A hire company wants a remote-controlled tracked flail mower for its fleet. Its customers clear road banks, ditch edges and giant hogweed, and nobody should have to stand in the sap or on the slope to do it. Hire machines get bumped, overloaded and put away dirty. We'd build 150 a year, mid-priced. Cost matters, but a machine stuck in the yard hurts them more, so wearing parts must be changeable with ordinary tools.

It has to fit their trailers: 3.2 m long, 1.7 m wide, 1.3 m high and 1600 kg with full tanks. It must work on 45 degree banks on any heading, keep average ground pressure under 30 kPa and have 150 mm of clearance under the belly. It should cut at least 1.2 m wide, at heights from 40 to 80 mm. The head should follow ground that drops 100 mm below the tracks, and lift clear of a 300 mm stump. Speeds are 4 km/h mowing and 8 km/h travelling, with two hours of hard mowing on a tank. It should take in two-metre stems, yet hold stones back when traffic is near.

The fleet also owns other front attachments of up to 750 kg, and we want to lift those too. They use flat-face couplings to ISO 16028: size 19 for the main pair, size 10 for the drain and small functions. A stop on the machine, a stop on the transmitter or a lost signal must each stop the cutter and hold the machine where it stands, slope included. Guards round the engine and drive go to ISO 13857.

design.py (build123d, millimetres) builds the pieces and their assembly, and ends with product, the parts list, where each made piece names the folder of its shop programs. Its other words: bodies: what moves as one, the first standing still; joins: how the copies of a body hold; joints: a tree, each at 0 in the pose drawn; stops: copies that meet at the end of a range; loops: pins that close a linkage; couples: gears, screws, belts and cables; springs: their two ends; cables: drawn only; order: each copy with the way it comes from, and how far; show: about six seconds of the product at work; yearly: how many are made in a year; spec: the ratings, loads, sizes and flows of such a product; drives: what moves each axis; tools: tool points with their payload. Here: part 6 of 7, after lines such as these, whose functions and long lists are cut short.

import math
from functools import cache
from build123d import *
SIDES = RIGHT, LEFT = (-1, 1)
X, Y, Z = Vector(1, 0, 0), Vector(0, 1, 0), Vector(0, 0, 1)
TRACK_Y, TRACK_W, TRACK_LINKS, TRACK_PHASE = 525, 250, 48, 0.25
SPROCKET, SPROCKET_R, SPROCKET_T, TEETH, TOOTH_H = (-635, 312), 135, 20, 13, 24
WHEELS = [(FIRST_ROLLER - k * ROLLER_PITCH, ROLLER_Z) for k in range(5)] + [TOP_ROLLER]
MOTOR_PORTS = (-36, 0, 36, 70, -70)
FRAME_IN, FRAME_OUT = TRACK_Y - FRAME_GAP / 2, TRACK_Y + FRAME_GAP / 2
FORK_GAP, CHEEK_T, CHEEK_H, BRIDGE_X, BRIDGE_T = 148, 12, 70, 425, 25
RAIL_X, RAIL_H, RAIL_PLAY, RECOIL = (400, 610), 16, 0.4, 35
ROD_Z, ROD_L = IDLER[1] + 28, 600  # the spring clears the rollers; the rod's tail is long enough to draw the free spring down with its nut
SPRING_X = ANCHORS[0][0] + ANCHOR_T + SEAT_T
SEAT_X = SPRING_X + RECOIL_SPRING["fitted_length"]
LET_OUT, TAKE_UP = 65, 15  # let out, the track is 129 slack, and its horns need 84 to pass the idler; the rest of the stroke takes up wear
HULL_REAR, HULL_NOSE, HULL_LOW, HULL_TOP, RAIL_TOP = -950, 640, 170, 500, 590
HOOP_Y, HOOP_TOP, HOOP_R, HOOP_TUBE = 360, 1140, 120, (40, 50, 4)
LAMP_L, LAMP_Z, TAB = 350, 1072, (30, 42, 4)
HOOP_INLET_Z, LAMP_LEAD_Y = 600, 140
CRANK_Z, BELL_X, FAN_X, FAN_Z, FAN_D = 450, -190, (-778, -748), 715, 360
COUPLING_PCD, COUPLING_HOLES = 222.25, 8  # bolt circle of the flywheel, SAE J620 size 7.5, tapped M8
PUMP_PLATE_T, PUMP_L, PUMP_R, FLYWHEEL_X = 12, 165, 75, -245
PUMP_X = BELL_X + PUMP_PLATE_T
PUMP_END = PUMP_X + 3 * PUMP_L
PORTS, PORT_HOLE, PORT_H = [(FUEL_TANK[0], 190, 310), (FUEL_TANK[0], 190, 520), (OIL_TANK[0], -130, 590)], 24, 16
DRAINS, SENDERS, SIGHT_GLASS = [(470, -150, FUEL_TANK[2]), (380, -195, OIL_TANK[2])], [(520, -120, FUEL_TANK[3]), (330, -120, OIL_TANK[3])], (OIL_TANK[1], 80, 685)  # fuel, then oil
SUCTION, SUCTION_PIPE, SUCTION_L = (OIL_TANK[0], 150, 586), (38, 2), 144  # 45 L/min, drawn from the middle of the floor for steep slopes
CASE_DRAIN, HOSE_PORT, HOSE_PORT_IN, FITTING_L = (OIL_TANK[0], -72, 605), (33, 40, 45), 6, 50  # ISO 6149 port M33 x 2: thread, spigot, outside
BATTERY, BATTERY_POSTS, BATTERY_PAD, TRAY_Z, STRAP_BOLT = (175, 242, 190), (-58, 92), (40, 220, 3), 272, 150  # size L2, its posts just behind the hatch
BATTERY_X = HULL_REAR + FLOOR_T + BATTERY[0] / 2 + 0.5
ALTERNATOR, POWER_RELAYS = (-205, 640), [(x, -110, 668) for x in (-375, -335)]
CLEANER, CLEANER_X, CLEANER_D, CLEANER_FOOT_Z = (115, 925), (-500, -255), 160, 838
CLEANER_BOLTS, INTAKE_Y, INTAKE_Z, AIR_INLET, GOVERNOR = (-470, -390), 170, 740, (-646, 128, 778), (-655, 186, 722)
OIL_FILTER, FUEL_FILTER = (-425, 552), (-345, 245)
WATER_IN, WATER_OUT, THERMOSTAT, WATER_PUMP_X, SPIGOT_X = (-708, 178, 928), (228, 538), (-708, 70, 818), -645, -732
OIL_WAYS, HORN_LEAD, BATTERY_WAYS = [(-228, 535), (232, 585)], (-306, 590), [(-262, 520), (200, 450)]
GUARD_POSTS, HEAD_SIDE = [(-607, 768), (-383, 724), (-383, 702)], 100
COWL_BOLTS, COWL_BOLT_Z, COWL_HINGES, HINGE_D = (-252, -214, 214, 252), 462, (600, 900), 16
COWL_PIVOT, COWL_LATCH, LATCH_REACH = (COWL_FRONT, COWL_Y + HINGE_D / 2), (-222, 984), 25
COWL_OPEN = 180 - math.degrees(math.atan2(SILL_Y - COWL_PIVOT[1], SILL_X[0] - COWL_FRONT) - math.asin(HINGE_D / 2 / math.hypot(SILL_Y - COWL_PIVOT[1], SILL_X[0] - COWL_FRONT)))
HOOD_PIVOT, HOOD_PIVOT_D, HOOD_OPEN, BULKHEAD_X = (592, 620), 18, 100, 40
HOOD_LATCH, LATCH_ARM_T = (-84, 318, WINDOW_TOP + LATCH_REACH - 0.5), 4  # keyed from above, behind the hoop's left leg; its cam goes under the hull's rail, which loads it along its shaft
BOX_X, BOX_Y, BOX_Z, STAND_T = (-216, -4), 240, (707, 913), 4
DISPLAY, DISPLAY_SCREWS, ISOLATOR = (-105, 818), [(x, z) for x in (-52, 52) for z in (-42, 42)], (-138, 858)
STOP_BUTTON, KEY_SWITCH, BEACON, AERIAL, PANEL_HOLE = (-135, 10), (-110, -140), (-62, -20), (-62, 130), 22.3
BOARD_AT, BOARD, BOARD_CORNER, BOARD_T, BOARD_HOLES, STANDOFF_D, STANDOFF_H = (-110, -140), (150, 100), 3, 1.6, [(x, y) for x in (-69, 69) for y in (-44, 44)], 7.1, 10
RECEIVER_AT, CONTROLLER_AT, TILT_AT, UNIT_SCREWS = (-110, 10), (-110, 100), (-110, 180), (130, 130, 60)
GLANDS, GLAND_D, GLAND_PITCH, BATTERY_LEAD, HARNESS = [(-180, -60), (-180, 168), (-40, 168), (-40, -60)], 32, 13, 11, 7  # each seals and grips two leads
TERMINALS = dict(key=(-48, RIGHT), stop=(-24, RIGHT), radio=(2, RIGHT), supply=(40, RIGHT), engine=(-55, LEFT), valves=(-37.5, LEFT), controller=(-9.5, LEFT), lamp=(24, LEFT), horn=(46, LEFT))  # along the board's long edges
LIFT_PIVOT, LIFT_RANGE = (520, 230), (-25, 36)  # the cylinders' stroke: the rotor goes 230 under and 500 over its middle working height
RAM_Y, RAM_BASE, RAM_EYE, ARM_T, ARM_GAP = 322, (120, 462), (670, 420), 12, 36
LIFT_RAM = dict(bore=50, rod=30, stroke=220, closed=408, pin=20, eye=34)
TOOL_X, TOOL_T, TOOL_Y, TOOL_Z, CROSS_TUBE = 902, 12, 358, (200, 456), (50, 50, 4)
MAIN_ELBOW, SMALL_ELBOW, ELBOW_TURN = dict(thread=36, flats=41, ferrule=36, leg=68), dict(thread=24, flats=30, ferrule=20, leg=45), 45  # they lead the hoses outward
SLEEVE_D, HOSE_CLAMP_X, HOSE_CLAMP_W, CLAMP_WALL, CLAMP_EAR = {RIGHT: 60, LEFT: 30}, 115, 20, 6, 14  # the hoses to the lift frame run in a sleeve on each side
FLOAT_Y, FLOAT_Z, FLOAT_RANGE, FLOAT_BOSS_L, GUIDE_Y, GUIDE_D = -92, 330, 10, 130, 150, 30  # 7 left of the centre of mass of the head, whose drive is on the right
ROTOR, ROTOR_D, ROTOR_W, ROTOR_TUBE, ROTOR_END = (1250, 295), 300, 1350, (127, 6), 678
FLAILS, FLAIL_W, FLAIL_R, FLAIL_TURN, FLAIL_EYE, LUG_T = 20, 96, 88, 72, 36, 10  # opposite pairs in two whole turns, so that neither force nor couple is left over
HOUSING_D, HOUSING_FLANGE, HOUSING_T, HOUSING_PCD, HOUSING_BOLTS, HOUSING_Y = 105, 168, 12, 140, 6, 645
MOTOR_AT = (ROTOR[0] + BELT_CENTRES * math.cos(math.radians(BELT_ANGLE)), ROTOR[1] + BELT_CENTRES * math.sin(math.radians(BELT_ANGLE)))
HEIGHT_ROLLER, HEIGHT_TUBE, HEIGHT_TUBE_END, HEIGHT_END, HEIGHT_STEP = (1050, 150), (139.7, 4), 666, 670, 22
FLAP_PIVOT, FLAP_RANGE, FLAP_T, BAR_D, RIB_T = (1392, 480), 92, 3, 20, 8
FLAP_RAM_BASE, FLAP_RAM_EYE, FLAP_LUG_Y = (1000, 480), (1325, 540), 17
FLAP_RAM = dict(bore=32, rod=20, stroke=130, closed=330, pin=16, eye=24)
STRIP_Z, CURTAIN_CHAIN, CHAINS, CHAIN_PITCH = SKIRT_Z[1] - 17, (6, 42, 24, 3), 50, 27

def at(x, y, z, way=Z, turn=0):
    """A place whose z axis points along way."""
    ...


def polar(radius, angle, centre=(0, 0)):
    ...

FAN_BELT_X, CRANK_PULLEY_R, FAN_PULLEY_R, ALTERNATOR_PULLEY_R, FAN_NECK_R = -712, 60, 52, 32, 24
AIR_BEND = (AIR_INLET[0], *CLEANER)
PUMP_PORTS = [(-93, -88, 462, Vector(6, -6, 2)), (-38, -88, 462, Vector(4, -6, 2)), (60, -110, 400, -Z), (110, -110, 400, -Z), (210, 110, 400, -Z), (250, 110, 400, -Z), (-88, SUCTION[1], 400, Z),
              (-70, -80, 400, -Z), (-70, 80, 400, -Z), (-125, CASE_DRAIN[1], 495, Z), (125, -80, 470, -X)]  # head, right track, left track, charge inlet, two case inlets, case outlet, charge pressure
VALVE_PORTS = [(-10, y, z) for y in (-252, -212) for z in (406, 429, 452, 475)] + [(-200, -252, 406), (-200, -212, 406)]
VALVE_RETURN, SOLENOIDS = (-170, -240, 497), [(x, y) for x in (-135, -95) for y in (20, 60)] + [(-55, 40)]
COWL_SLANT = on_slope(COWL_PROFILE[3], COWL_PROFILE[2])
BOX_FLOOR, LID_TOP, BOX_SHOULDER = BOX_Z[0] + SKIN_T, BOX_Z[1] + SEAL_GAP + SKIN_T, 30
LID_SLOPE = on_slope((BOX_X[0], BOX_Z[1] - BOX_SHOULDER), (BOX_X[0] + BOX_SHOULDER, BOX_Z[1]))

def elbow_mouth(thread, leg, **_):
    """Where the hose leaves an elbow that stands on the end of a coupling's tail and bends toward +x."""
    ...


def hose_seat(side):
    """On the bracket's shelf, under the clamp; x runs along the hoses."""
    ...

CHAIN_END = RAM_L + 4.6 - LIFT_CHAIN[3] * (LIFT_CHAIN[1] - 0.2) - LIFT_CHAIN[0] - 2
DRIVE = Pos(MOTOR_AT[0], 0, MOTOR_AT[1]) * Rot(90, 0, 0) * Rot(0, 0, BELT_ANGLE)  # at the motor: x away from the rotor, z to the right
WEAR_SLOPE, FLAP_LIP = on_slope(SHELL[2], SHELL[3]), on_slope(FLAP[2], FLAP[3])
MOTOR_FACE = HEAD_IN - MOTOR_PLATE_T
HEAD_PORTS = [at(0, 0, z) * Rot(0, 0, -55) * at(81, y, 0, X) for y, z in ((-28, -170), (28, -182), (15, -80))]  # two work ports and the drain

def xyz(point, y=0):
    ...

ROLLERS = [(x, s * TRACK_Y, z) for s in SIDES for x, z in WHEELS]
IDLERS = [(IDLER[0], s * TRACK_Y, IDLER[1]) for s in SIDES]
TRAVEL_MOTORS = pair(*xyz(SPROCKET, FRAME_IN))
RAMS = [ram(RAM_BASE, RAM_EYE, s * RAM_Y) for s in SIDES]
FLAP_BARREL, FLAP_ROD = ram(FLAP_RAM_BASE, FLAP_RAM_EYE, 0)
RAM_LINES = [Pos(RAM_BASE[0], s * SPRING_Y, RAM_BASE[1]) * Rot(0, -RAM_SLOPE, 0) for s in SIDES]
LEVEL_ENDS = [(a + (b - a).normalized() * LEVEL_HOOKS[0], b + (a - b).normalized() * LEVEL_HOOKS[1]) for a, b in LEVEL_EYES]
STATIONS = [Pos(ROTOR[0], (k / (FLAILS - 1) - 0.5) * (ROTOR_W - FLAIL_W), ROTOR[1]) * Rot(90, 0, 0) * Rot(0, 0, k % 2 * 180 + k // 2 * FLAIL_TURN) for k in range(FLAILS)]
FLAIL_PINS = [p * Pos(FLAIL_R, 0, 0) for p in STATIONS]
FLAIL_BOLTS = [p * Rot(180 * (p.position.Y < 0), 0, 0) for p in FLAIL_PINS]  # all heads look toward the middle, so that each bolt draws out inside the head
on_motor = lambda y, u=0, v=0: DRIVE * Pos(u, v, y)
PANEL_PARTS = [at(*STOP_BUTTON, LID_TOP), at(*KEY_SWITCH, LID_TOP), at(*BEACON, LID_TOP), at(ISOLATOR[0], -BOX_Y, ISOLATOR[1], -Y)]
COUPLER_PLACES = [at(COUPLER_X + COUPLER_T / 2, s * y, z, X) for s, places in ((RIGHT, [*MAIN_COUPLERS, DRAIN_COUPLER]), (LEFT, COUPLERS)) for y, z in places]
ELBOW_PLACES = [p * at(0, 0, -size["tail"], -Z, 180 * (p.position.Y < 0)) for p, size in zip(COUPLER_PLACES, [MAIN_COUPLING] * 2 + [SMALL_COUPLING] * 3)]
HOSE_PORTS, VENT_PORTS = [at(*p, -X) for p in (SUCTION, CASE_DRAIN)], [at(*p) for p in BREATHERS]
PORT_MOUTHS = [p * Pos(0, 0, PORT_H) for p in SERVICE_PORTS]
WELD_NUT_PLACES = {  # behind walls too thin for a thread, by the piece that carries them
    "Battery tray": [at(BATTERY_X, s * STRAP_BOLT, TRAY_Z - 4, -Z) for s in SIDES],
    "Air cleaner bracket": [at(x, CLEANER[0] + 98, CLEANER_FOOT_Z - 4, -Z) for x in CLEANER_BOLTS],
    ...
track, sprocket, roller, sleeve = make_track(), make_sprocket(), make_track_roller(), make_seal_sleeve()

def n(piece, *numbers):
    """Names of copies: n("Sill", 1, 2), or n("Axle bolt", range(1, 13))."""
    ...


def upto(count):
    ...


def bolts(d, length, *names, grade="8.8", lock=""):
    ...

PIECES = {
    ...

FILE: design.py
    **bolts(10, 25, "Engine bolt", "Gear pump bolt", "Hinge bolt", grade="10.9"), **bolts(10, 30, "Pump plate bolt", grade="10.9"),
    **bolts(12, 25, "Head motor bolt", grade="10.9"), **bolts(12, 25, "End bolt", grade="10.9", lock=", with thread lock"), **bolts(12, 30, "Axle bolt", "Travel motor bolt", "Pump bolt", grade="10.9"),
    **bolts(12, 35, "Sprocket bolt", "Bracket bolt", grade="10.9"), **bolts(12, 55, "Float bolt", grade="10.9", lock=", with thread lock"), **bolts(12, 75, "Flail bolt", grade="10.9"),
}

EACH_SIDE = [(1, RIGHT, "right"), (2, LEFT, "left")]
ROLLER_NUMBERS, FLAIL_NUMBERS = upto(len(ROLLERS)), upto(FLAILS)
HEIGHT_ENDS, IDLER_SEALS = (25, 26), {1: (27, 28), 2: (29, 30)}  # numbers of their bearings and seals


def of_side(k, count):
    """Numbers of the copies on side k, where each side has that many."""
    return range((k - 1) * count + 1, k * count + 1)


def turning(*ends):
    return n("Wheel bearing outer ring", *ends) + n("Wheel seal", *ends)


HOUSINGS, COUPLER_PLATES, HOSE_BRACKETS = n("Bearing housing") + n("Idle housing"), n("Main coupler plate") + n("Coupler plate"), n("Right hose bracket") + n("Left hose bracket")
BODIES = {
    "hull": n("Hull floor"),
    **{f"{name} sprocket": n("Sprocket", k) + n("Travel motor hub", k) + n("Sprocket bolt", of_side(k, 5)) for k, _, name in EACH_SIDE},
    **{f"roller {k}": n("Track roller", k) + turning(*of_side(k, 2)) for k in ROLLER_NUMBERS},
    **{f"{name} fork": n("Fork cheek", of_side(k, 2)) + n("Fork bridge", k) + n("Idler screw", of_side(k, 2)) + n("Idler axle", k) + n("Idler bearing inner ring", of_side(k, 2)) + n("Idler cap", of_side(k, 2))
       + n("Bearing shim", of_side(k, 2)) + n("Adjuster plunger", k) for k, _, name in EACH_SIDE},
    **{f"{name} adjuster": n("Adjuster barrel", k) + n("Tension rod", k) + n("Tension nut", k, k + 2) + n("Tension locknut", k, k + 2, k + 4) + n("Spring seat", k) for k, _, name in EACH_SIDE},
    **{f"{name} idler": n("Idler hub", k) + n("Idler disc", k) + n("Idler bearing outer ring", of_side(k, 2)) + n("Wheel seal", *IDLER_SEALS[k]) for k, _, name in EACH_SIDE},
    "crank": n("Crankshaft") + n("Pump coupling") + n("Coupling bolt", upto(COUPLING_HOLES)) + n("Pump shaft"),
    "fan": n("Engine fan"), "alternator": n("Alternator pulley"),
    "cowl": n("Cowl back") + n("Right cowl side") + n("Left cowl side") + n("Top mesh") + n("Rear mesh") + n("Side mesh", 1, 2) + n("Mesh rivet", upto(24)) + n("Cowl hinge socket half", 1, 2) + n("Latch keeper"),
    "cowl latch": n("Latch cam", 1),
    "hood": n("Hood") + n("Hood bulkhead") + n("Latch arm") + n("Latch body", 2) + n("Panel nut", 6),
    "hood latch": n("Latch cam", 2),
    "lift frame": n("Lift arm", upto(4)) + n("Arm boss", 1, 2) + n("Cross tube", 1, 2) + n("Tool plate") + n("Float boss") + COUPLER_PLATES + n("Main coupling", 1, 2) + n("Small coupling", upto(5))
    + n("Bulkhead nut", 1, 2) + n("Main hose elbow", 1, 2) + n("Small hose elbow", upto(3)) + n("Pivot bush", upto(6)) + n("Ram bush", range(5, 9)) + n("Spring eye", 1, 2)
    + n("Arm lock pin", 1, 2) + n("Lock pin bolt", 1, 2),
    **{f"{name} barrel": n("Lift cylinder barrel", k) + n("Ram base pin", k) + n("Ram cross bolt", k) + n("Cross bolt locknut", k) for k, _, name in EACH_SIDE},
    **{f"{name} rod": n("Lift cylinder rod", k) + n("Ram eye pin", k) + n("Ram cross bolt", k + 2) + n("Cross bolt locknut", k + 2) + n("Relief chain", k) + n("Chain bolt", k) for k, _, name in EACH_SIDE},
    "head": n("Head shell") + n("Drive side plate") + n("Idle side plate") + n("Mount plate") + n("Mount web", upto(4)) + n("Mount deck") + n("Deck lug", 1, 2) + n("Hinge fork", 1, 2) + n("Float pin") + n("Float guide", 1, 2) + n("Float bolt", 1, 2)
    + n("Float washer") + n("Float screw", 1, 2) + n("Guide pad", 1, 2) + n("Nipple extension") + n("Spring eye", 3, 4) + n("Weld nut", range(9, 25)) + n("Wear skin") + n("Wear skin bolt", upto(4)) + n("Skid", 1, 2) + n("Skid bolt", upto(6)) + HOUSINGS + n("Grease nipple", 1, 2) + n("Housing bolt", upto(HOUSING_BOLTS)) + n("Cover bolt", upto(HOUSING_BOLTS)) + n("Inner rotor seal", 1, 2)
    + n("Rotor bearing outer ring", 1, 2) + n("Bearing circlip") + n("Outer rotor seal") + n("Bearing cover") + n("Wedge belt", upto(3)) + n("Motor plate") + n("Motor plate bolt", upto(4)) + n("Jack lug") + n("Jack stud") + n("Jack nut")
    + n("Head motor") + n("Head motor bolt", 1, 2) + n("Belt guard post", 1, 2) + n("Belt guard rim") + n("Belt guard face") + n("Belt guard bolt", 1, 2) + n("Height roller stub", 1, 2) + n("Wheel bearing inner ring", *HEIGHT_ENDS)
    + n("Roller bracket", 1, 2) + n("Bracket bolt", upto(4)) + n("Bracket locknut", upto(4)) + n("Hinge bar") + n("Hinge bolt", 1, 2) + n("Rear curtain") + n("Clamp strip", 1) + n("Rear curtain bolt", upto(6))
    + n("Hinge strip") + n("Hinge strip bolt", upto(6)) + n("Chain bar") + n("Chain comb") + n("Chain rod") + n("Curtain chain", upto(CHAINS)),
    "rotor": n("Rotor tube") + n("Rotor disc", 1, 2) + n("Flail lug", upto(2 * FLAILS)) + n("Flail bush", FLAIL_NUMBERS) + n("Flail bolt", FLAIL_NUMBERS) + n("Flail locknut", FLAIL_NUMBERS) + n("Drive stub") + n("Idle stub")
    + n("Stub screw", upto(12)) + n("Rotor bearing inner ring", 1, 2) + n("Pulley spacer") + n("Pulley", 1) + n("Pulley key", 1) + n("End washer", 1, 3) + n("End bolt", 1, 3),
    "motor shaft": n("Head motor shaft") + n("Pulley", 2) + n("Pulley key", 2) + n("End washer", 2) + n("End bolt", 2),
    **{f"flail {k}": n("Flail", k) for k in FLAIL_NUMBERS},
    "height roller": n("Height roller tube") + n("Height roller hub", 1, 2) + turning(*HEIGHT_ENDS),
    "flap": n("Flap skin") + n("Flap end", 1, 2) + n("Flap rib", 1, 2) + n("Flap lug", 1, 2) + n("Flap curtain") + n("Clamp strip", 2) + n("Flap curtain screw", upto(6)) + n("Flap curtain nut", upto(6)),
    "flap barrel": n("Flap cylinder barrel") + n("Flap pin", 1) + n("Flap cross bolt", 1) + n("Cross bolt locknut", 5),
    "flap rod": n("Flap cylinder rod") + n("Flap pin", 2) + n("Flap cross bolt", 2) + n("Cross bolt locknut", 6),
}


def joined(how, first, second):
    """Each of the first copies to each of the second."""
    return [[a, b, how] for a in first for b in second]


def matched(how, first, second):
    return [[a, b, how] for a, b in zip(first, second, strict=True)]


def welds_of_side(k):
    side, frame = n("Hull side", k), n("Inner frame plate", k) + n("Outer frame plate", k)
    rails, arms = of_side(k, 3), n("Lift arm", of_side(k, 2))
    inner_rails, outer_rails = rails[:2], rails[2:]
    seams = [(side, n("Hull floor") + n("Cross beam", 1, 2) + n("Sill", k) + n("Engine shelf", of_side(k, 2)) + n("Battery tray") + n("Hull boss", k) + n("Hoop stub", k) + n("Fan bulkhead") + [HOSE_BRACKETS[k - 1]]),
             (n("Boss saddle", k), n("Hull boss", k) + n("Hull floor")), (n("Mount pad", k), n("Cross beam", 2)), (n("Hoop stub", k), n("Hoop pad", k) + n("Ram lug", of_side(k, 2))),
             (n("Motor tube", k), side + frame[:1]), (frame[:1], n("Cross beam", 1, 2) + n("Fork rail", inner_rails)), (frame[1:], n("Fork rail", outer_rails) + n("Tie-down eye", of_side(k, 2)) + n("Lap plate", k)), (frame, n("Frame roof", k) + n("Frame anchor", of_side(k, 2))),
             (n("Idler hub", k), n("Idler disc", k)), (n("Fork bridge", k), n("Fork cheek", of_side(k, 2))),
             (n("Hoop foot", k), n("Roll hoop") + n("Hoop gusset", k)), (n("Roll hoop"), n("Hoop gusset", k) + n("Lamp tab", k)),
             (arms, n("Arm boss", k) + n("Tool plate") + [COUPLER_PLATES[k - 1]]), (arms[:1], n("Cross tube", 1, 2)), (arms[1:], n("Spring eye", k)), (n("Tool plate"), n("Cross tube", k)),
             (n("Mount web", k, k + 2), n("Head shell") + n("Mount plate") + n("Mount deck")), (n("Mount deck"), n("Deck lug", k)), (n("Head shell"), n("Spring eye", k + 2) + n("Hinge fork", k)),
             (n("Rotor tube"), n("Rotor disc", k)), (n("Height roller tube"), n("Height roller hub", k)), (n("Roller bracket", k), n("Height roller stub", k)),
             (n("Flap skin"), n("Flap end", k) + n("Flap rib", k) + n("Flap lug", k)),
             (n("Fuel tank shell"), n("Tank boss", of_side(k, 4)[:2])), (n("Oil tank shell"), n("Tank boss", of_side(k, 4)[2:])),
             (n("Cowl frame"), n("Cowl hinge pin half", k)), (n("Left cowl side"), n("Cowl hinge socket half", k))]
    return [join for first, second in seams for join in joined("weld", first, second)]

# Plate is MAG welded; the tanks, covers and the box are TIG welded. The pivot bosses are welded on one mandrel.
# The rotor's discs are faced, bored and tapped in line after welding; it is then balanced in two planes, with small weights welded on as each one needs
SEAMS = [(n("Fuel tank back"), n("Fuel tank shell") + n("Tank neck", 1) + n("Tank port", 1, 2, 4, 6, range(9, 13)) + n("Tank baffle", 1)), (n("Oil tank top"), n("Oil tank shell") + n("Tank neck", 2, 3) + n("Tank port", 3, 7, 8, range(13, 17)) + n("Hose port", 1, 2)),
         (n("Hose port", 1), n("Suction pipe")), (n("Hose port", 2), n("Drain pipe")), (n("Hull floor"), n("Fan bulkhead")),
         (n("Oil tank shell"), n("Tank baffle", 2) + n("Tank port", 5)), (n("Fan arch"), n("Fan guard") + n("Cooler stay")), (n("Cowl back"), n("Right cowl side") + n("Left cowl side")), (n("Right cowl side"), n("Latch keeper")),
         (n("Hood bulkhead"), n("Hood") + n("Latch arm")), (n("Box body"), n("Box front") + n("Box back")), (n("Tool plate"), n("Float boss")),
         (n("Head shell"), n("Drive side plate") + n("Idle side plate") + n("Mount deck")), (n("Mount plate"), n("Mount deck") + n("Float pin") + n("Guide pad", 1, 2)), (n("Drive side plate"), n("Jack lug") + n("Belt guard post", 1, 2)),
         (n("Chain bar") + n("Chain comb"), n("Drive side plate") + n("Idle side plate")), (n("Chain bar"), n("Chain comb")),
         (n("Rotor tube"), n("Flail lug", upto(2 * FLAILS))), (n("Belt guard rim"), n("Belt guard face")), (n("Box stand"), n("Small weld nut", upto(4))),
         *[(n(host), n("Weld nut", k)) for k, host in enumerate([host for host, places in WELD_NUT_PLACES.items() for _ in places], 1)]]
WHEEL_SHELLS, IDLER_SHELLS = [c for c in n("Track roller", ROLLER_NUMBERS) for _ in SIDES] + n("Height roller hub", 1, 2), n("Idler hub", 1, 1, 2, 2)
JOINS = (welds_of_side(1) + welds_of_side(2) + [join for first, second in SEAMS for join in joined("weld", first, second)]
         + matched("press", n("Wheel bearing outer ring", upto(26)) + n("Idler bearing outer ring", upto(4)), WHEEL_SHELLS + IDLER_SHELLS) + matched("press", n("Wheel seal", upto(30)), WHEEL_SHELLS + IDLER_SHELLS)
         + matched("press", n("Inner rotor seal", 1, 2) + n("Outer rotor seal"), HOUSINGS + HOUSINGS[:1])
         + matched("press", n("Rotor bearing inner ring", 1, 2), n("Drive stub") + n("Idle stub"))
         + matched("press", n("Pivot bush", upto(6)), n("Arm boss", 1, 1, 2, 2) + n("Float boss", 1, 1)) + matched("press", n("Ram bush", upto(8)), n("Ram lug", upto(4)) + n("Lift arm", upto(4)))
         + joined("press", n("Board standoff", upto(4)) + n("Clinch nut", range(5, 11)), n("Box body"))
         + joined("press", n("Clinch nut", 1, 2), n("Box front")) + joined("press", n("Clinch nut", 3, 4), n("Box back")) + joined("glue", n("Battery pad"), n("Battery strap"))
         + joined("clamp", n("Terminal fuse"), n("Battery")) + joined("glue", n("Lid seal"), n("Box lid")) + joined("glue", n("Cooler seal"), n("Cowl frame")))


def hinge(name, on, point, axis=Y, moves=None, **more):
    return {"name": name, "type": "hinge", "on": on, "moves": moves or name, "at": list(point), "axis": list(axis), **more}


def slide(name, on, moves, point, axis, travel):
    return {"name": name, "type": "slide", "on": on, "moves": moves, "at": list(point), "axis": list(axis), "range": list(travel)}


def ram_joints(name, on, base, eye, y, size):
    """A cylinder swings about its base pin, and its rod slides through the stroke."""
    out = math.dist(base, eye) - size["closed"]
    return [hinge(f"{name} barrel", on, xyz(base, y), range=[-30, 30]),
            slide(f"{name} stroke", f"{name} barrel", f"{name} rod", xyz(base, y), Vector(*xyz(eye)) - Vector(*xyz(base)), (-out, size["stroke"] - out))]


JOINTS = [
    *[hinge(f"{name} track", "hull", xyz(SPROCKET, s * TRACK_Y), moves=f"{name} sprocket") for _, s, name in EACH_SIDE],
    *[hinge(f"roller {k}", "hull", p) for k, p in zip(ROLLER_NUMBERS, ROLLERS)],
    *[slide(f"{name} recoil", "hull", f"{name} adjuster", (SEAT_X, s * TRACK_Y, ROD_Z), -X, (0, RECOIL)) for _, s, name in EACH_SIDE],
    *[{**slide(f"{name} tension", f"{name} adjuster", f"{name} fork", (BRIDGE_X, s * TRACK_Y, ROD_Z), -X, (0, LET_OUT)), "holds_by": n("Adjuster barrel", k) + n("Adjuster plunger", k)} for k, s, name in EACH_SIDE],
    *[hinge(f"{name} idler", f"{name} fork", IDLERS[k - 1]) for k, _, name in EACH_SIDE],
    hinge("crank", "hull", (FLYWHEEL_X, 0, CRANK_Z), X), hinge("fan", "hull", (FAN_BELT_X, 0, FAN_Z), X), hinge("alternator", "hull", (FAN_BELT_X, *ALTERNATOR), X),
    hinge("cowl latch", "hull", (HULL_REAR, *COWL_LATCH), X, range=[0, 90], holds_by=["Latch cam-1", "Latch body-1"]),
    hinge("cowl", "hull", (*COWL_PIVOT, COWL_HINGES[0]), -Z, range=[0, round(COWL_OPEN, 1)], after={"cowl latch": 90}, holds_by=["Hinge disc spring-1", "Cowl hinge socket half-1"]),
    hinge("hood", "hull", xyz(HOOD_PIVOT), range=[0, HOOD_OPEN], after={"hood latch": 90}),
    hinge("hood latch", "hood", HOOD_LATCH, Z, range=[0, 90], holds_by=["Latch cam-2", "Latch body-2"]),
    hinge("lift", "hull", xyz(LIFT_PIVOT), -Y, "lift frame", range=list(LIFT_RANGE)),
    *[joint for _, s, name in EACH_SIDE for joint in ram_joints(name, "hull", RAM_BASE, RAM_EYE, s * RAM_Y, LIFT_RAM)],
    hinge("float", "lift frame", (TOOL_X, FLOAT_Y, FLOAT_Z), X, "head", range=[-FLOAT_RANGE, FLOAT_RANGE], after={"lift": 10}),  # nothing locks it: it is lifted only to clear level ground
    hinge("rotor", "head", xyz(ROTOR), -Y), hinge("motor shaft", "head", xyz(MOTOR_AT, -MOTOR_FACE), -Y),
    *[hinge(f"flail {k}", "rotor", p.position, slack=True, holds_by="load") for k, p in zip(FLAIL_NUMBERS, FLAIL_PINS)],
    hinge("height roller", "head", xyz(HEIGHT_ROLLER)),
    hinge("flap", "head", xyz(FLAP_PIVOT), range=[0, FLAP_RANGE]),
    *ram_joints("flap", "head", FLAP_RAM_BASE, FLAP_RAM_EYE, 0, FLAP_RAM),
]
STOPS = [
    *[{"joint": f"{name} recoil", "at": to, "between": between} for k, _, name in EACH_SIDE
      for to, between in ((0, n("Tension nut", k + 2) + n("Frame anchor", 2 * k - 1)), (RECOIL, n("Tension nut", k) + n("Spring seat", k + 2)))],
    *[{"joint": f"{name} tension", "at": to, "between": between} for k, _, name in EACH_SIDE
      for to, between in ((0, n("Idler disc", k) + n("Rubber track", k)), (LET_OUT, n("Adjuster plunger", k) + n("Adjuster barrel", k)))],
    *[{"joint": "float", "at": s * FLOAT_RANGE, "between": ["Float guide-1", "Tool plate-1"]} for s in SIDES],
    {"joint": "hood", "at": 0, "between": ["Hood bulkhead-1", "Hull side-1"]}, {"joint": "hood", "at": HOOD_OPEN, "between": ["Hood-1", "Hull side-1"]},
    {"joint": "cowl", "at": 0, "between": ["Right cowl side-1", "Cowl frame-1"]}, {"joint": "cowl", "at": round(COWL_OPEN, 1), "between": ["Left cowl side-1", "Sill-2"]},
]
LOOPS = [*[{"between": [f"{name} rod", "lift frame"], "at": xyz(RAM_EYE, s * RAM_Y), "axis": list(Y)} for _, s, name in EACH_SIDE], {"between": ["flap rod", "flap"], "at": xyz(FLAP_RAM_EYE), "axis": list(Y)}]
COUPLES = [
    *[{"follows": f"{name} idler", "drive": f"{name} track", "between": n("Idler disc", k) + n("Sprocket", k), "belt": f"Rubber track-{k}"} for k, _, name in EACH_SIDE],
    *[{"follows": f"roller {j}", "drive": f"{name} track", "between": n("Track roller", j) + n("Sprocket", k), "belt": f"Rubber track-{k}"} for k, _, name in EACH_SIDE for j in of_side(k, len(WHEELS))],
    {"follows": "fan", "drive": "crank", "between": ["Engine fan-1", "Crankshaft-1"], "belt": "Fan belt-1"},
    {"follows": "alternator", "drive": "crank", "between": ["Alternator pulley-1", "Crankshaft-1"], "belt": "Fan belt-1"},
    {"follows": "motor shaft", "drive": "rotor", "between": ["Pulley-2", "Pulley-1"], "belt": "Wedge belt-2"},
]
LEVELLERS = n("Levelling spring") + n("Left levelling spring")
SPRINGS = [
    *[{"copy": f"Recoil spring-{k}", "from": ["hull", [SPRING_X, s * TRACK_Y, ROD_Z]], "to": [f"{name} adjuster", [SEAT_X, s * TRACK_Y, ROD_Z]]} for k, s, name in EACH_SIDE],
    *[{"copy": f"Relief spring-{k}", "from": [f"{name} barrel", list((RAM_LINES[k - 1] * Pos(10, 0, 0)).position)], "to": [f"{name} rod", list((RAM_LINES[k - 1] * Pos(CHAIN_END, 0, 0)).position)]} for k, _, name in EACH_SIDE],
    *[{"copy": copy, "from": ["lift frame", list(a)], "to": ["head", list(b)]} for copy, (a, b) in zip(LEVELLERS, LEVEL_ENDS)],
]

# Tracks: 300 cc at 250 and 350 bar; 24 L/min give 4.5 km/h, and 9 km/h (the speed below, at half the torque) on 150 cc. Rotor: 28 cc on 87 L/min, belts 1:1.
# Its rated torque is what the engine's power leaves after fan, charge pump and losses (20 kW, 160 bar), its peak that of the 250 bar relief; the controller destrokes the pump as the engine's speed sags.
# Flap: the rod side of a 32/20 cylinder at 40 bar, which a blocked flap bears. Lift: the rod sides of two 50/30 cylinders at 180 bar, on their shortest lever; only the right one is named
# The brakes of lift and flap are load-holding valves, and their stops the ends of their cylinders
# For mowing, the float valve opens both sides of the lift cylinders to the tank: the head then rides on its roller, and the relief springs take a little of its weight.
DRIVES = [
    *[{"joint": f"{name} track", "by": n("Travel motor", k) + n("Travel motor hub", k), "rated": 1100, "peak": 1500, "speed": 960, "brake": True} for k, _, name in EACH_SIDE],
    {"joint": "lift", "by": ["Lift cylinder barrel-1", "Lift cylinder rod-1"], "rated": 6400, "peak": 6700, "speed": 15, "brake": True},
    {"joint": "rotor", "by": ["Head motor-1", "Head motor shaft-1"], "rated": 65, "peak": 102, "speed": 18000},
    {"joint": "flap", "by": ["Flap cylinder barrel-1", "Flap cylinder rod-1"], "rated": 100, "peak": 108, "speed": 45, "brake": True},
    {"joint": "crank", "by": ["Diesel engine-1", "Crankshaft-1"], "rated": 103, "peak": 107.7, "speed": 15600},
]


# ---------------------------------------------------------------- hoses and wiring

def route(d, finish, *corners):
    """A hose or cable through corners that are rounded to 3.3 diameters. They lie on the hull, or on the body named before them."""
    body, stops = "hull", []
    for corner in corners:
        if isinstance(corner, str):
            body = corner
        else:
            stops.append((body, Vector(corner)))
    ways = [(b - a).normalized() for (_, a), (_, b) in zip(stops, stops[1:])]
    through = [(*stops[0], ways[0])]
    for (body, point), u, v in zip(stops[1:], ways, ways[1:]):
        back = 3.3 * d * math.tan(math.radians(u.get_angle(v)) / 2)
        through += [(body, point - u * back, u), (body, point + v * back, v)]
    return {"d": d, "finish": finish, "through": [[body, list(point), list(way)] for body, point, way in (*through, (*stops[-1], ways[-1]))]}


def hose(d, *corners):
    return route(d, "black rubber", *corners)


def wire(d, *corners):
    return route(d, "black plastic", *corners)


def lead(place, length):
    """A mouth, and a corner that far in front of it."""
    return [place.position, (place * Pos(0, 0, length)).position]


def pump_port(k, length):
    return lead(at(*PUMP_PORTS[k]) * Pos(0, 0, 16), length)


def valve_port(k, length):
    x, y, z = VALVE_PORTS[k]
    return lead(at(x, y, z, X * (x + 105)), length)


def travel_port(side, k, length):
    """The left motor is the right one turned over, so its ports lie in the opposite order."""
    return lead(TRAVEL_MOTORS[SIDES.index(side)] * at(33, MOTOR_PORTS[k], -217, X), length)


def coupler(k, length):
    return lead(COUPLER_PLACES[k] * Pos(0, 0, 145), length)


def station(body, place):
    return [body, list(place.position), list(Plane(place).z_dir)]


SLEEVE_LOOPS, LOOP_TURN = {RIGHT: [(255, 548, 588), (580, 520, 577)], LEFT: [(265, 535, 574), (620, 488, 572)]}, 40  # shoulder and end; 68 over the lugs or more in the lift's whole range


def in_sleeve(side, offset=0, angle=0, twist=0):
    """Along a sleeve, that far from its middle, at an angle from the top toward the machine that grows by the twist."""
    shoulder, end = [(x, side * y, z) for x, y, z in SLEEVE_LOOPS[side]]
    clamp, way = hose_seat(side) * Pos(0, 0, SLEEVE_D[side] / 2 + CLAMP_WALL), Plane(hose_seat(side)).x_dir
    stops = [("hull", (clamp * Pos(-80, 0, 0)).position, way, 0), ("hull", (clamp * Pos(20, 0, 0)).position, way, 0),
             ("hull", Vector(shoulder), Vector(*polar(1, side * LOOP_TURN)), 0.5), ("lift frame", Vector(end), Vector(*polar(1, -side * LOOP_TURN)), 1)]
    up = lambda way: (Z - way * way.Z).normalized()
    return [[body, list(point + up(way).rotate(Axis((0, 0, 0), way), side * (angle + share * twist)) * offset), list(way)] for body, point, way, share in stops]


def sleeve(side):
    return {"d": SLEEVE_D[side], "finish": "black rubber", "through": in_sleeve(side)}


def sleeved(inside, k, *place):
    """A hose that goes on through the sleeve to the elbow on coupling k."""
    mouth = ELBOW_PLACES[k] * elbow_mouth(**(MAIN_ELBOW if k < 2 else SMALL_ELBOW)) * Rot(180, 0, 0)
    return {**inside, "through": inside["through"] + in_sleeve(*place) + [station("lift frame", mouth)]}


def before_sleeve(length, *place):
    """A corner that far in front of a sleeve's inner end, and a point just short of it."""
    _, point, way = in_sleeve(*place)[0]
    return [Vector(point) - Vector(way) * distance for distance in (length, 2)]


def tank_fitting(k, length):
    return lead(HOSE_PORTS[k] * Pos(0, 0, PORT_H + FITTING_L), length)


def ram_port(barrel, size, end, length):
    return lead(barrel * Pos(60 + end * (20 + size["stroke"]), 0, size["bore"] / 2 + 18), length)


def head_port(k, length):
    return lead(on_motor(MOTOR_FACE) * HEAD_PORTS[k], length)


def terminal(name, length):
    x, side = TERMINALS[name]
    return lead(at(BOARD_AT[0] + x, BOARD_AT[1] + side * (BOARD[1] / 2 - 3), BOX_Z[0] + STANDOFF_H + BOARD_T + 4, Y * side), length)


def socket(centre, height, x, length):
    return lead(at(centre[0] + x, centre[1] - 1, BOX_FLOOR + height + 4), length)


def panel(k, x, length):
    return lead(PANEL_PARTS[k] * at(x, 0, -42, -Z), length)


def through_gland(k, side, above, below):
    return [(GLANDS[k][0] + side * GLAND_PITCH / 2, GLANDS[k][1], z) for z in (above, below)]


def back(corners):
    return corners[::-1]


# Hydraulics inside the hull. Three closed circuits: head pump - couplings - head motor; a pump for each travel motor.
# One open circuit: tank - gear pump - valve block (lift, float, flap) - cooler - return filter, 16 L/min in a bore of 12. The brakes are released by the pumps' 22 bar charge pressure, through their own valve in the block.
# The travel motors' case oil flushes the pumps' cases, and goes with theirs straight to the tank: 29 L/min in a bore of 19, under 1 bar even when cold;
#   the head motor's has its own line. Two couplings on the left are spare, for other tools. The hoses to the lift frame run in woven sleeves, through the windows' middle and a clamp,
#   and bow outward for its whole range; they are compact wire-braid hoses, which bend to 100.
# The other end fittings, the tees and the sleeves' ties are not drawn
HOSES = [
    sleeve(RIGHT), sleeve(LEFT),
    *[sleeved(hose(28, *pump_port(k, 10)), k, RIGHT, 14.5, angle, 140) for k, angle in ((0, -90), (1, 90))],
    sleeved(hose(14, (84, -130, 590), (10, -130, 590), *before_sleeve(50, RIGHT, 19)), 2, RIGHT, 19, 0, 140),
    hose(24, "lift frame", *coupler(0, 30), "head", (1120, -300, 670), (1240, -430, 670), *back(head_port(1, 80))),
    hose(24, "lift frame", *coupler(1, 30), "head", (1250, -345, 580), (1220, -505, 705), *back(head_port(0, 80))),
    hose(14, "lift frame", *coupler(2, 50), "head", (1150, -400, 520), (1175, -575, 640), *back(head_port(2, 80))),
    hose(20, *pump_port(2, 100), (-40, -221, 276), *back(travel_port(RIGHT, 0, 100))[1:]),
    hose(20, *pump_port(3, 72), (-10, -221, 312), *back(travel_port(RIGHT, 1, 100))[1:]),
    hose(20, *pump_port(4, 72), (100, 221, 312), (-20, 221, 348), *back(travel_port(LEFT, 0, 100))[1:]),
    hose(20, *pump_port(5, 100), (140, 221, 276), (0, 221, 312), *back(travel_port(LEFT, 1, 100))[1:]),
    hose(10, *valve_port(8, 50), *back(travel_port(RIGHT, 2, 200))),
    hose(10, *valve_port(9, 35), (-235, -212, 330), (-120, -150, 330), (-120, 100, 276), (-120, 221, 276), *back(travel_port(LEFT, 2, 200))[1:]),
    *[hose(12, *pump_port(k, 60), (-100, s * 238, 378), (-225, s * 240, 380), *back(travel_port(s, upper, 340))) for k, s, upper in ((7, RIGHT, 3), (8, LEFT, 4))],
    hose(28, *pump_port(9, CASE_DRAIN[2] - 511), tank_fitting(1, 0)[0]),
    hose(10, *pump_port(10, 40), *back(valve_port(7, 60))),
    hose(36, *tank_fitting(0, 122), pump_port(6, 0)[0]),
    hose(14, (PUMP_END + 48, -52, 480), (PUMP_END + 48, -170, 480), (200, -170, 406), *back(valve_port(4, 100))),
    hose(24, (PUMP_END + 48, 52, 480), (PUMP_END + 48, SUCTION[1], 480), (PUMP_PORTS[6][0] + 19, SUCTION[1], 450)),
    hose(19, VALVE_RETURN, (*VALVE_RETURN[:2], 562), (-540, -240, 556), (-630, *OIL_WAYS[0]), (SPIGOT_X, *OIL_WAYS[0])),
    hose(19, (SPIGOT_X, *OIL_WAYS[1]), (-580, *OIL_WAYS[1]), (-500, 200, 507), (-270, 200, 507), (-180, 205, 600), (-130, 40, 640), (40, -90, 640), (40, -90, 770), (112, -90, 770)),
    *[hose(12, *valve_port(k, 50), *corners, f"{name} barrel", *back(ram_port(RAMS[j][0], LIFT_RAM, end, 50))) for k, j, name, end, corners in (
        (3, 0, "right", 0, [(230, -255, 450), (250, -255, 540)]),
        (2, 0, "right", 1, [(330, -235, 460), (350, -235, 535)]),
        (6, 1, "left", 0, [(40, -170, 330), (30, 120, 340), (250, 240, 430), (285, 240, 530)]),
        (5, 1, "left", 1, [(20, -150, 300), (160, 170, 240), (350, 235, 400), (350, 235, 535)]))],
    *[sleeved(hose(12, *valve_port(k, 45), (35 + 20 * k, -240, 220 + 20 * k), (45 + 20 * k, 195, 220 + 20 * k), *before_sleeve(70, LEFT, 6.5, angle)), j, LEFT, 6.5, angle) for k, j, angle in ((0, 4, -90), (1, 3, 90))],
    *[hose(12, "lift frame", *coupler(j, 50), "head", (1080 + 70 * end, 280, 600), "flap barrel", *back(ram_port(FLAP_BARREL, FLAP_RAM, end, 75))) for j, end in ((3, 0), (4, 1))],
    # fuel pick-up on the tank's floor, feed and return, coolant, intake air
    hose(10, (426, 190, 310), (480, 190, 310), (520, 90, 284), (520, 15, 284)),
    hose(12, (406, 190, 310), (360, 190, 310), (330, 262, 385), (-195, 262, 385), (-195, 230, 520), (-250, 245, 560), (-250, 245, 790), (FUEL_FILTER[0] + 39, FUEL_FILTER[1], 790)),
    hose(12, (FUEL_FILTER[0] - 39, FUEL_FILTER[1], 790), (-520, 245, 790), (-520, 255, 640), (-520, 205, 640)),
    hose(8, (-620, 188, 700), (-620, 188, 818), (-260, 188, 818), (-230, 190, 560), (300, 190, 520), (406, 190, 520)),
    hose(32, WATER_IN, (*THERMOSTAT[:2], WATER_IN[2]), THERMOSTAT),
    hose(32, (SPIGOT_X, *WATER_OUT), (WATER_PUMP_X, *WATER_OUT)),
    hose(44, (CLEANER_X[0], *CLEANER), AIR_BEND, AIR_INLET),
]

# Supply: one 12 V rail from the 60 Ah battery, with a 250 A fuse on its post, and the belt-driven 55 A alternator, through the isolator (35 mm2 to the starter, 4 mm2 to the relay board's 30 A fuse).
#   Branches on the board: key and controller 5 A, stop relays and what they feed 20 A, lamp 7.5 A, horn 5 A. The leads from the starter's stud to alternator and power relays begin with fusible links.
# Earth: the engine stands on rubber, so the battery's minus has one lead to it and one to the hull, which the box, the board and the controller (4 mm2) are bonded to.
# Stop circuit, two channels behind the key: in each, a contact of the emergency stop and a safety contact of the receiver hold a relay. The two 35 A relays in series feed the fuel solenoid (1 A), the start relay and, through
#   a 32 A terminal and two leads of 2.5 mm2, the controller's outputs. Mowing holds six coils of 1.5 to 2 A, and a lift or flap move two more: 13 A lasting at most, 17 A for seconds.
#   Without them the pumps centre, the brakes close and the engine stops. They close one after the other, and the controller reads the voltage behind each, so that a welded contact bars the next start.
#   The controller cuts the same valves at 55 degrees of tilt, after horn and warning lamp at 50, but only while the float valve is on and the head rides on the ground.
#   Whenever the cylinders carry the head, it warns at 35 and cuts at 40: at full lift the machine tips at 51.
# Engine: the key, or the controller on the radio's command, closes the board's start relay, which feeds only the coil of the 70 A relay that pulls in the starter. The second 70 A relay feeds the glow plugs.
# Controller: 20 of its 24 outputs are used: track pumps 4, head pump 2, lift 2, flap 2, and one each for float, brakes, unloading, the travel motors' speed shift, governor actuator, glow relay,
#   warning lamp and the board's start, lamp and horn relays;
#   inputs from both travel motors' encoders, the pressure sensor, the tanks' senders and the engine's sensors; CAN and 1 A of supply to receiver, tilt sensor and display. Lamp (4.5 A) and horn (3 A) have their relays on the board.
POST_X, POST_Y, POST_Z = BATTERY_X + BATTERY_POSTS[0], BATTERY_POSTS[1], TRAY_Z + BATTERY[2] + 9
IN_HOOP = [(HOOP_Y, 1035), (328, 1088), (275, 1120)]
WIRES = [
    route(BATTERY_LEAD, "red plastic", (POST_X, -POST_Y - 62, POST_Z), (POST_X, -240, POST_Z), (-770, -250, POST_Z), (-715, *BATTERY_WAYS[0]), (-222, *BATTERY_WAYS[0]), (-222, -262, 640),
          *back(through_gland(0, -1, 858, 640)), *back(panel(3, -5, 40))),
    route(BATTERY_LEAD, "red plastic", *panel(3, 5, 60), *through_gland(0, 1, 820, 620), (-245, -200, 615), (-300, -200, 615)),
    wire(BATTERY_LEAD, (POST_X, POST_Y + 9, POST_Z), (POST_X, 220, POST_Z), (-750, *BATTERY_WAYS[1]), (-635, *BATTERY_WAYS[1]), (-635, 150, BATTERY_WAYS[1][1])),
    wire(9, (POST_X + 6, POST_Y + 6, POST_Z), (BATTERY_X, STRAP_BOLT, POST_Z), (BATTERY_X, STRAP_BOLT, TRAY_Z + 10)),
    route(6, "red plastic", (-565, -205, 660), (-480, -205, 660), (-450, -200, 615), (-410, -200, 615)),
    *[route(6, "red plastic", (x + u, -142, 640), (x + u, -200, 665), (x + u, -200, 639)) for x, _, _ in POWER_RELAYS for u in (-6, 6) if u < 0 or x == POWER_RELAYS[0][0]],
    route(6, "red plastic", (-329, -142, 646), (-329, -170, 646), (-329, -170, 700), (-329, -HEAD_SIDE, 700)),
    wire(6, *panel(3, 0, 25), (-90, -175, 800), (-75, -220, 780), *back(terminal("supply", 33))),
    wire(5, *panel(1, 0, 30), (-158, -215, 800), *back(terminal("key", 28))),
    wire(6, *panel(0, 0, 30), (-134, -215, 790), *back(terminal("stop", 28))),
    wire(6, *socket(RECEIVER_AT, 55, 18, 40), (-108, -215, 800), *back(terminal("radio", 28))),
    wire(8, *socket(CONTROLLER_AT, 38, -8, 70), (-120, -60, 815), *back(terminal("controller", 33))),
    wire(9, *socket(CONTROLLER_AT, 38, -25, 100), (-149, -50, 850), *back(terminal("valves", 43))),
    wire(6, *socket(CONTROLLER_AT, 38, 26, 28), (-75, 215, 779), (-45, 215, 755), (-45, 215, BOX_FLOOR + 6.6)),
    wire(5, *socket(RECEIVER_AT, 55, 6, 32), *back(socket(CONTROLLER_AT, 38, 0, 49))),
    wire(5, *socket(TILT_AT, 22, 0, 55), *back(socket(CONTROLLER_AT, 38, 6, 39))),
    wire(5, (DISPLAY[0] + 14, BOX_Y - 22, DISPLAY[1]), *back(socket(CONTROLLER_AT, 38, 19, 67))),
    wire(4, *panel(2, 0, 40), *back(socket(CONTROLLER_AT, 38, 12, 80))),
    wire(HARNESS, *terminal("engine", 45), (-165, -48, 830), *through_gland(1, -1, 830, 658), (-260, 170, 650), (-400, 170, 625), (-440, 170, 625)),
    wire(HARNESS, *socket(CONTROLLER_AT, 38, -16, 45), *through_gland(1, 1, 796, 655), (-240, 80, 650), (-290, 80, 650)),
    wire(5, (-290, 60, 665), (-268, 60, 665), (-268, -126, 665), (-290, -126, 640), (-319, -126, 640)),
    wire(5, (-440, 178, 635), (-420, 190, 660), (-470, 215, 725), (-600, 215, 750), (*GOVERNOR[:2], 750), GOVERNOR),
    wire(HARNESS, *socket(CONTROLLER_AT, 38, 2, 58), *through_gland(2, 1, 809, 640), (-50, 100, 600), (-60, 125, 520), (PUMP_X + 92, 115, 520), (PUMP_X + 92, 85, 520)),
    *[wire(6, (PUMP_X + 100 + k * PUMP_L, 85, 520), (PUMP_X + 110 + k * PUMP_L, 105, 520), (PUMP_X + 74 + (k + 1) * PUMP_L, 105, 520), (PUMP_X + 84 + (k + 1) * PUMP_L, 85, 520)) for k in (0, 1)],
    *[wire(5, (-290, s * 80, 650), (-250, s * 110, 650), (-205, s * 190, 560), (-205, s * 190, 385), (-530, s * 195, 385), (-590, s * 195, SPROCKET[1] - s * 53), (-590, s * (FRAME_IN - 205), SPROCKET[1] - s * 53)) for s in SIDES],
    wire(5, (BOARD_AT[0] + 45, BOARD_AT[1] - 47, 722.6), (-65, -207, 722.6), (-90, -215, 765), (-45, -215, 765), (-45, -215, BOX_FLOOR + 6.6)),
    wire(4, *socket(RECEIVER_AT, 55, -15, 60), *back(lead(at(*AERIAL, LID_TOP - 13, -Z), 45))),
    wire(HARNESS, *socket(CONTROLLER_AT, 38, 14, 62), *through_gland(3, 1, 813, 660), (-55, -232, 620), (-55, -232, 554)),
    wire(5, (-55, -232, 554), (-40, -215, 600), (20, -170, 740), (300, -170, 790), (SENDERS[1][0], SENDERS[1][1], 790), (PORT_MOUTHS[3] * Pos(0, 0, 28)).position),
    wire(5, (PORT_MOUTHS[3] * Pos(9.5, 0, 18)).position, (430, -120, 749), (SENDERS[0][0], SENDERS[0][1], 650), (PORT_MOUTHS[2] * Pos(0, 0, 28)).position),
    wire(HARNESS, *terminal("horn", 26), (-100, -62, 762), (-100, -60, 802), *through_gland(3, -1, 802, 660), (-130, -150, 665), (-240, -150, 680), (-260, -290, 680), (-560, -305, 670), (-640, *HORN_LEAD), (-875, *HORN_LEAD), (-875, -275, 820)),
    wire(HARNESS, *terminal("lamp", 50), (-86, -43, 830), *through_gland(2, -1, 850, 650), (-130, 215, 535), (-130, HOOP_Y, 535), (-90, HOOP_Y, HOOP_INLET_Z), (0, HOOP_Y, HOOP_INLET_Z),
         *[(0, y, z) for y, z in IN_HOOP], (0, LAMP_LEAD_Y, 1120), (0, LAMP_LEAD_Y, LAMP_Z + 18)),
]
CABLES = HOSES + WIRES


# ---------------------------------------------------------------- order of assembly

def put(copies, way=None, travel=80, *further):
    """Comes from that way; further moves lead on outward."""
    if further:
        return {"put": copies, "path": [list(way * travel), *map(list, further)]}
    return {"put": copies, "from": list(way), "travel": travel} if way is not None else {"put": copies}


def both_sides(piece, count=1, travel=80, inward=False, first=0):
    """The copies of each side, from outside or from inside."""
    return [put(n(piece, [first + j for j in of_side(k, count)]), Y * (-s if inward else s), travel) for k, s, _ in EACH_SIDE]


def unit(name, steps, way, travel, *further):
    """Built on the bench, then fitted whole."""
    return [{"group": name, "steps": steps}, put([f"@{name}"], way, travel, *further)]


def laid(copies):
    """Belts and tracks are levered over their wheels with the tension backed off"""
    return {"put": copies, "in_place": "wound"}


def bearing(kind, k, way, travel=100):
    return put(n(f"{kind} bearing inner ring", k) + n(f"{kind} bearing outer ring", k), way, travel)


def wheel_steps(axle, ends):
    return [put(axle, Y, 200), *[step for k, e in zip(ends, SIDES) for step in (bearing("Wheel", k, Y * e), put(n("Seal sleeve", k), Y * e), put(n("Wheel seal", k), Y * e))]]


def track_frame(k, s, name):
    rails = of_side(k, 3)
    return unit(f"{name} track frame", [
        put(n("Inner frame plate", k)), put(n("Fork rail", rails[:2]), Y * s, 40), put(n("Frame anchor", of_side(k, 2)), Y * s, 200),
        *unit(f"{name} outer plate", [put(n("Outer frame plate", k)), put(n("Fork rail", rails[2:]), -Y * s, 40), put(n("Tie-down eye", of_side(k, 2)) + n("Lap plate", k), Y * s, 60)], Y * s, 60),
        put(n("Frame roof", k), Z, 300)], Y * s, 60)


def running_gear(k, s, name):
    rollers, out = of_side(k, len(WHEELS)), Y * s
    idler = [put(n("Idler hub", k)), put(n("Idler disc", k), Y, 120), put(n("Idler axle", k), Y, 200),
             *[step for j, seal, e in zip(of_side(k, 2), IDLER_SEALS[k], SIDES) for step in (put(n("Bearing shim", j), Y * e), bearing("Idler", j, Y * e), put(n("Wheel seal", seal), Y * e))]]
    fork = [put(n("Fork bridge", k)), *[put(n("Fork cheek", j), Y * e, 40) for j, e in zip(of_side(k, 2), SIDES)], *unit(f"{name} idler", idler, X, 300),
            *[put(n(name, j), Y * e, 60) for name in ("Idler cap", "Idler screw") for j, e in zip(of_side(k, 2), SIDES)], put(n("Adjuster barrel", k) + n("Adjuster plunger", k), -X, 80), put(n("Tension rod", k), -X, 80),
            *[put(copy, -X, ROD_L) for copy in (n("Spring seat", k), n("Tension locknut", k + 4), n("Tension locknut", k), n("Tension nut", k), n("Recoil spring", k), n("Spring seat", k + 2))]]
    return [put(n("Keep rail", k), -Z, 100), put(n("Keep rail bolt", of_side(k, 3)), out, 50),
            *unit(f"{name} fork", fork, X, 1050), put(n("Tension nut", k + 2), -X, 138, Z * -200), put(n("Tension locknut", k + 2), -X, 117, Z * -200),
            *[step for j in rollers for step in unit(f"roller {j}", [put(n("Track roller", j)), *wheel_steps(n("Roller axle", j), of_side(j, 2))], Z if j == rollers[-1] else -Z, 200)],
            put(n("Axle shim", *[of_side(j, 2) for j in rollers[:-1]]), -Z), put(n("Axle shim", of_side(rollers[-1], 2)), Z),
            put(n("Axle washer", rollers), out, 50), put(n("Axle bolt", rollers), out, 50), put(n("Axle bolt", [j + len(ROLLERS) for j in rollers]), -out, 50),
            put(n("Travel motor", k) + n("Travel motor hub", k), out, 480), put(n("Travel motor bolt", of_side(k, 8)), out, 240),
            put(n("Sprocket", k), out, 66, X * -400), put(n("Sprocket bolt", of_side(k, 5)), out, 140),
            put(n("Tensioner hatch", of_side(k, 2)), out, 50), put(n("Hatch bolt", of_side(k, 4)), out, 50)]


HULL = [put(n("Hull floor")), *both_sides("Hull side"), put(n("Cross beam", 1, 2), Y, 900), put(n("Engine shelf", upto(4)), Z, 300), *unit("tray", [put(n("Battery tray")), put(n("Weld nut", 1, 2), -Z)], Z, 400),
        put(n("Mount pad", 1, 2) + n("Boss saddle", 1, 2) + n("Fan bulkhead"), Z, 500), *both_sides("Hull boss", travel=100),
        *both_sides("Motor tube"), *both_sides("Sill"), *both_sides("Hoop stub", travel=140), put(n("Hoop pad", 1, 2), Z, 200), put(n("Ram lug", upto(4)), X, 40, Z * 300), put(HOSE_BRACKETS, Z, 200),
        *[step for side in EACH_SIDE for step in track_frame(*side)],
        *[put(n("Ram bush", j), Y * s, 120) for k, s, _ in EACH_SIDE for j in of_side(k, 2)]]
LIFT_FRAME = [put(n("Tool plate")), put(n("Float boss"), X, 120), put(n("Cross tube", 1, 2), -X, 100), put(n("Lift arm", 1, 3), -X, 450), put(n("Lift arm", 2, 4), -X, 450), *both_sides("Arm boss", travel=120),
              put(COUPLER_PLATES, Z, 60), *both_sides("Spring eye", travel=90), *both_sides("Ram bush", 2, 150, first=4),
              *[put(n("Pivot bush", j), way, 120) for j, way in enumerate((Y, -Y, -Y, Y, X, -X), 1)],
              *both_sides("Arm lock pin", travel=150), *both_sides("Lock pin bolt", travel=60)]
HOSE_FITTINGS = [put(n("Main coupling", 1, 2) + n("Small coupling", upto(5)), X, 220), put(n("Bulkhead nut", 1, 2), -X, 50, Z * 200), put(n("Main hose elbow", 1, 2), -X, 30, Z * 200), put(n("Small hose elbow", upto(3)), -X, 140)]
HOSE_CLAMPING = [put(n("Right hose clamp") + n("Left hose clamp"), Z, 200), *[put(n("Hose clamp bolt", of_side(k, 2)), Plane(hose_seat(s)).z_dir, 30) for k, s, _ in EACH_SIDE]]
FUEL_STEPS = [put(n("Fuel tank back")), put(n("Tank baffle", 1), X, 250), put(n("Fuel tank shell"), X, 250), put(n("Tank neck", 1), Z), put(n("Tank port", 1, 2), -X), put(n("Tank boss", 1, 2), -Y), put(n("Tank boss", 5, 6), Y),
              put(n("Tank port", 4), -Z), put(n("Tank port", 6, range(9, 13)), Z), put(n("Tank breather", upto(4)), Z), put(n("Drain plug", 1), -Z), put(n("Fuel level sender"), Z, 320)]

OIL_STEPS = [put(n("Oil tank shell")), put(n("Tank baffle", 2), Z, 200), put(n("Oil tank top"), Z, 200), put(n("Tank neck", 2, 3), Z), put(n("Tank port", 3), -X),
             *[step for k, pipe in enumerate(("Suction pipe", "Drain pipe"), 1) for step in unit(pipe.lower(), [put(n("Hose port", k)), put(n(pipe), X)], -X, 200)], put(n("Suction fitting") + n("Drain fitting"), -X),
             put(n("Tank boss", 3, 4), -Y), put(n("Tank boss", 7, 8), Y), put(n("Tank port", 5), -Z), put(n("Tank port", 7, range(13, 17)), Z), put(n("Tank breather", range(5, 9)), Z), put(n("Tank port", 8), X),
             put(n("Drain plug", 2), -Z), put(n("Oil level switch"), Z, 100), put(n("Sight glass"), X)]
POWER_UNIT = [put(n("Diesel engine") + n("Crankshaft") + n("Engine fan") + n("Alternator pulley")), laid(n("Fan belt")), put(n("Power relay", 1, 2), -Y, 12, Z * 200), put(n("Relay bolt", 1, 2), -Y, 200),
              put(n("Pump coupling"), X, 120), put(n("Coupling bolt", upto(COUPLING_HOLES)), X, 120), put(n("Pump plate"), X), put(n("Pump plate bolt", upto(8)), X),
              put(n("Piston pumps") + n("Pump shaft"), X, 120), put(n("Pump bolt", 1), X, 32, Y * 150), put(n("Pump bolt", 2), X, 32, Y * -150), put(n("Gear pump"), X), put(n("Gear pump bolt", 1, 2), X, 130),
              put(n("Pump support"), -Z, 200), put(n("Support bolt", 1, 2), -Z, 200), *unit("cleaner bracket", [put(n("Air cleaner bracket")), put(n("Weld nut", 3, 4), -Z)], Z, 200), put(n("Cleaner bracket bolt", 1, 2), Y, 200),
              put(n("Fuel filter"), Y, 200), put(n("Filter bolt", 1, 2), Y, 200)]
COOLER_STEPS = [put(n("Cooler")), put(n("Cooler mount", upto(4)), -X), put(n("Horn"), -Y), put(n("Fan shroud"), X, 120), put(n("Shroud bolt", upto(4)), X), put(n("Lead grommet", 1), X, 30),
                *unit("cowl frame", [put(n("Cowl frame")), put(n("Cowl hinge pin half", 1, 2), Y), put(n("Latch body", 1) + n("Cooler seal"), X), put(n("Panel nut", 5), -X), put(n("Latch cam", 1), -X)], -X, 80),
                put(n("Cooler bolt", upto(4)), -X)]
COWL_STEPS = [put(n("Cowl back")), put(n("Right cowl side"), -Y), put(n("Left cowl side"), Y), put(n("Cowl hinge socket half", 1, 2), Y), put(n("Latch keeper"), X, 100),
              put(n("Top mesh"), -COWL_SLANT.z_dir, 140, X * 400), put(n("Rear mesh"), X, 400), *[put(n("Side mesh", k), -Y * s, 100, Z * -40, X * 400) for k, s, _ in EACH_SIDE],
              put(n("Mesh rivet", upto(6)), COWL_SLANT.z_dir), put(n("Mesh rivet", range(7, 13)), -X), *both_sides("Mesh rivet", 6, first=12)]
BOX_STEPS = [put(n("Box body")), put(n("Box front"), X), put(n("Box back"), -X), put(n("Clinch nut", 1, 2), -Z, 10, X * -60, Z * 100), put(n("Clinch nut", 3, 4), -LID_SLOPE.z_dir, 40, Z * 200),
             put(n("Board standoff", upto(4)) + n("Clinch nut", range(5, 11)) + n("Battery gland") + n("Harness gland", upto(3)), -Z), put(n("Gland nut", 1, 2), Z, 60, X * 40, Z * 200), put(n("Gland nut", 3, 4), Z, 60, X * -40, Z * 200),
             put(n("Display"), Y), put(n("Display screw", upto(4)), -Y, 60, Z * 200),
             put(n("Battery isolator"), -Y), put(n("Panel nut", 4), Y, 60, Z * 200)]
BOX_FITTINGS = [put(n("Relay board"), Z, 300), put(n("Board screw", upto(4)), Z, 300), *[put(n(name), Z, 300) for name in ("Radio receiver", "Valve controller", "Tilt sensor")], put(n("Unit screw", upto(6)), Z, 300)]
LID_STEPS = [put(n("Box lid")), put(n("Lid seal"), -Z), put(n("Emergency stop button") + n("Key switch") + n("Warning lamp") + n("Aerial"), Z), put(n("Panel nut", 1, 2, 3, 7), -Z)]
ROTOR_STEPS = [put(n("Rotor tube")), *both_sides("Rotor disc", travel=120), *[put(n("Flail lug", of_side(k, 2)), Plane(p).x_dir) for k, p in zip(FLAIL_NUMBERS, STATIONS)],
               *[step for k, p in zip(FLAIL_NUMBERS, FLAIL_BOLTS) for step in (
                   *unit(f"flail {k}", [put(n("Flail", k)), put(n("Flail bush", k), Y)], Plane(p).x_dir, 120),
                   put(n("Flail bolt", k), Plane(p).z_dir, 98, Plane(p).x_dir * 100), put(n("Flail locknut", k), -Plane(p).z_dir, 20, Plane(p).x_dir * 100))]]
FLAP_STEPS = [put(n("Flap skin")), put(n("Flap rib", 1, 2), X, 100), *both_sides("Flap end"), put(n("Flap lug", 1, 2), -X),
              *[put(copies, FLAP_LIP.z_dir) for copies in (n("Flap curtain"), n("Clamp strip", 2), n("Flap curtain screw", upto(6)))], put(n("Flap curtain nut", upto(6)), -FLAP_LIP.z_dir, 30, X * 100), put(n("Hinge bar"), Y, 1400)]
TOWARD_MOTOR = Plane(DRIVE).x_dir
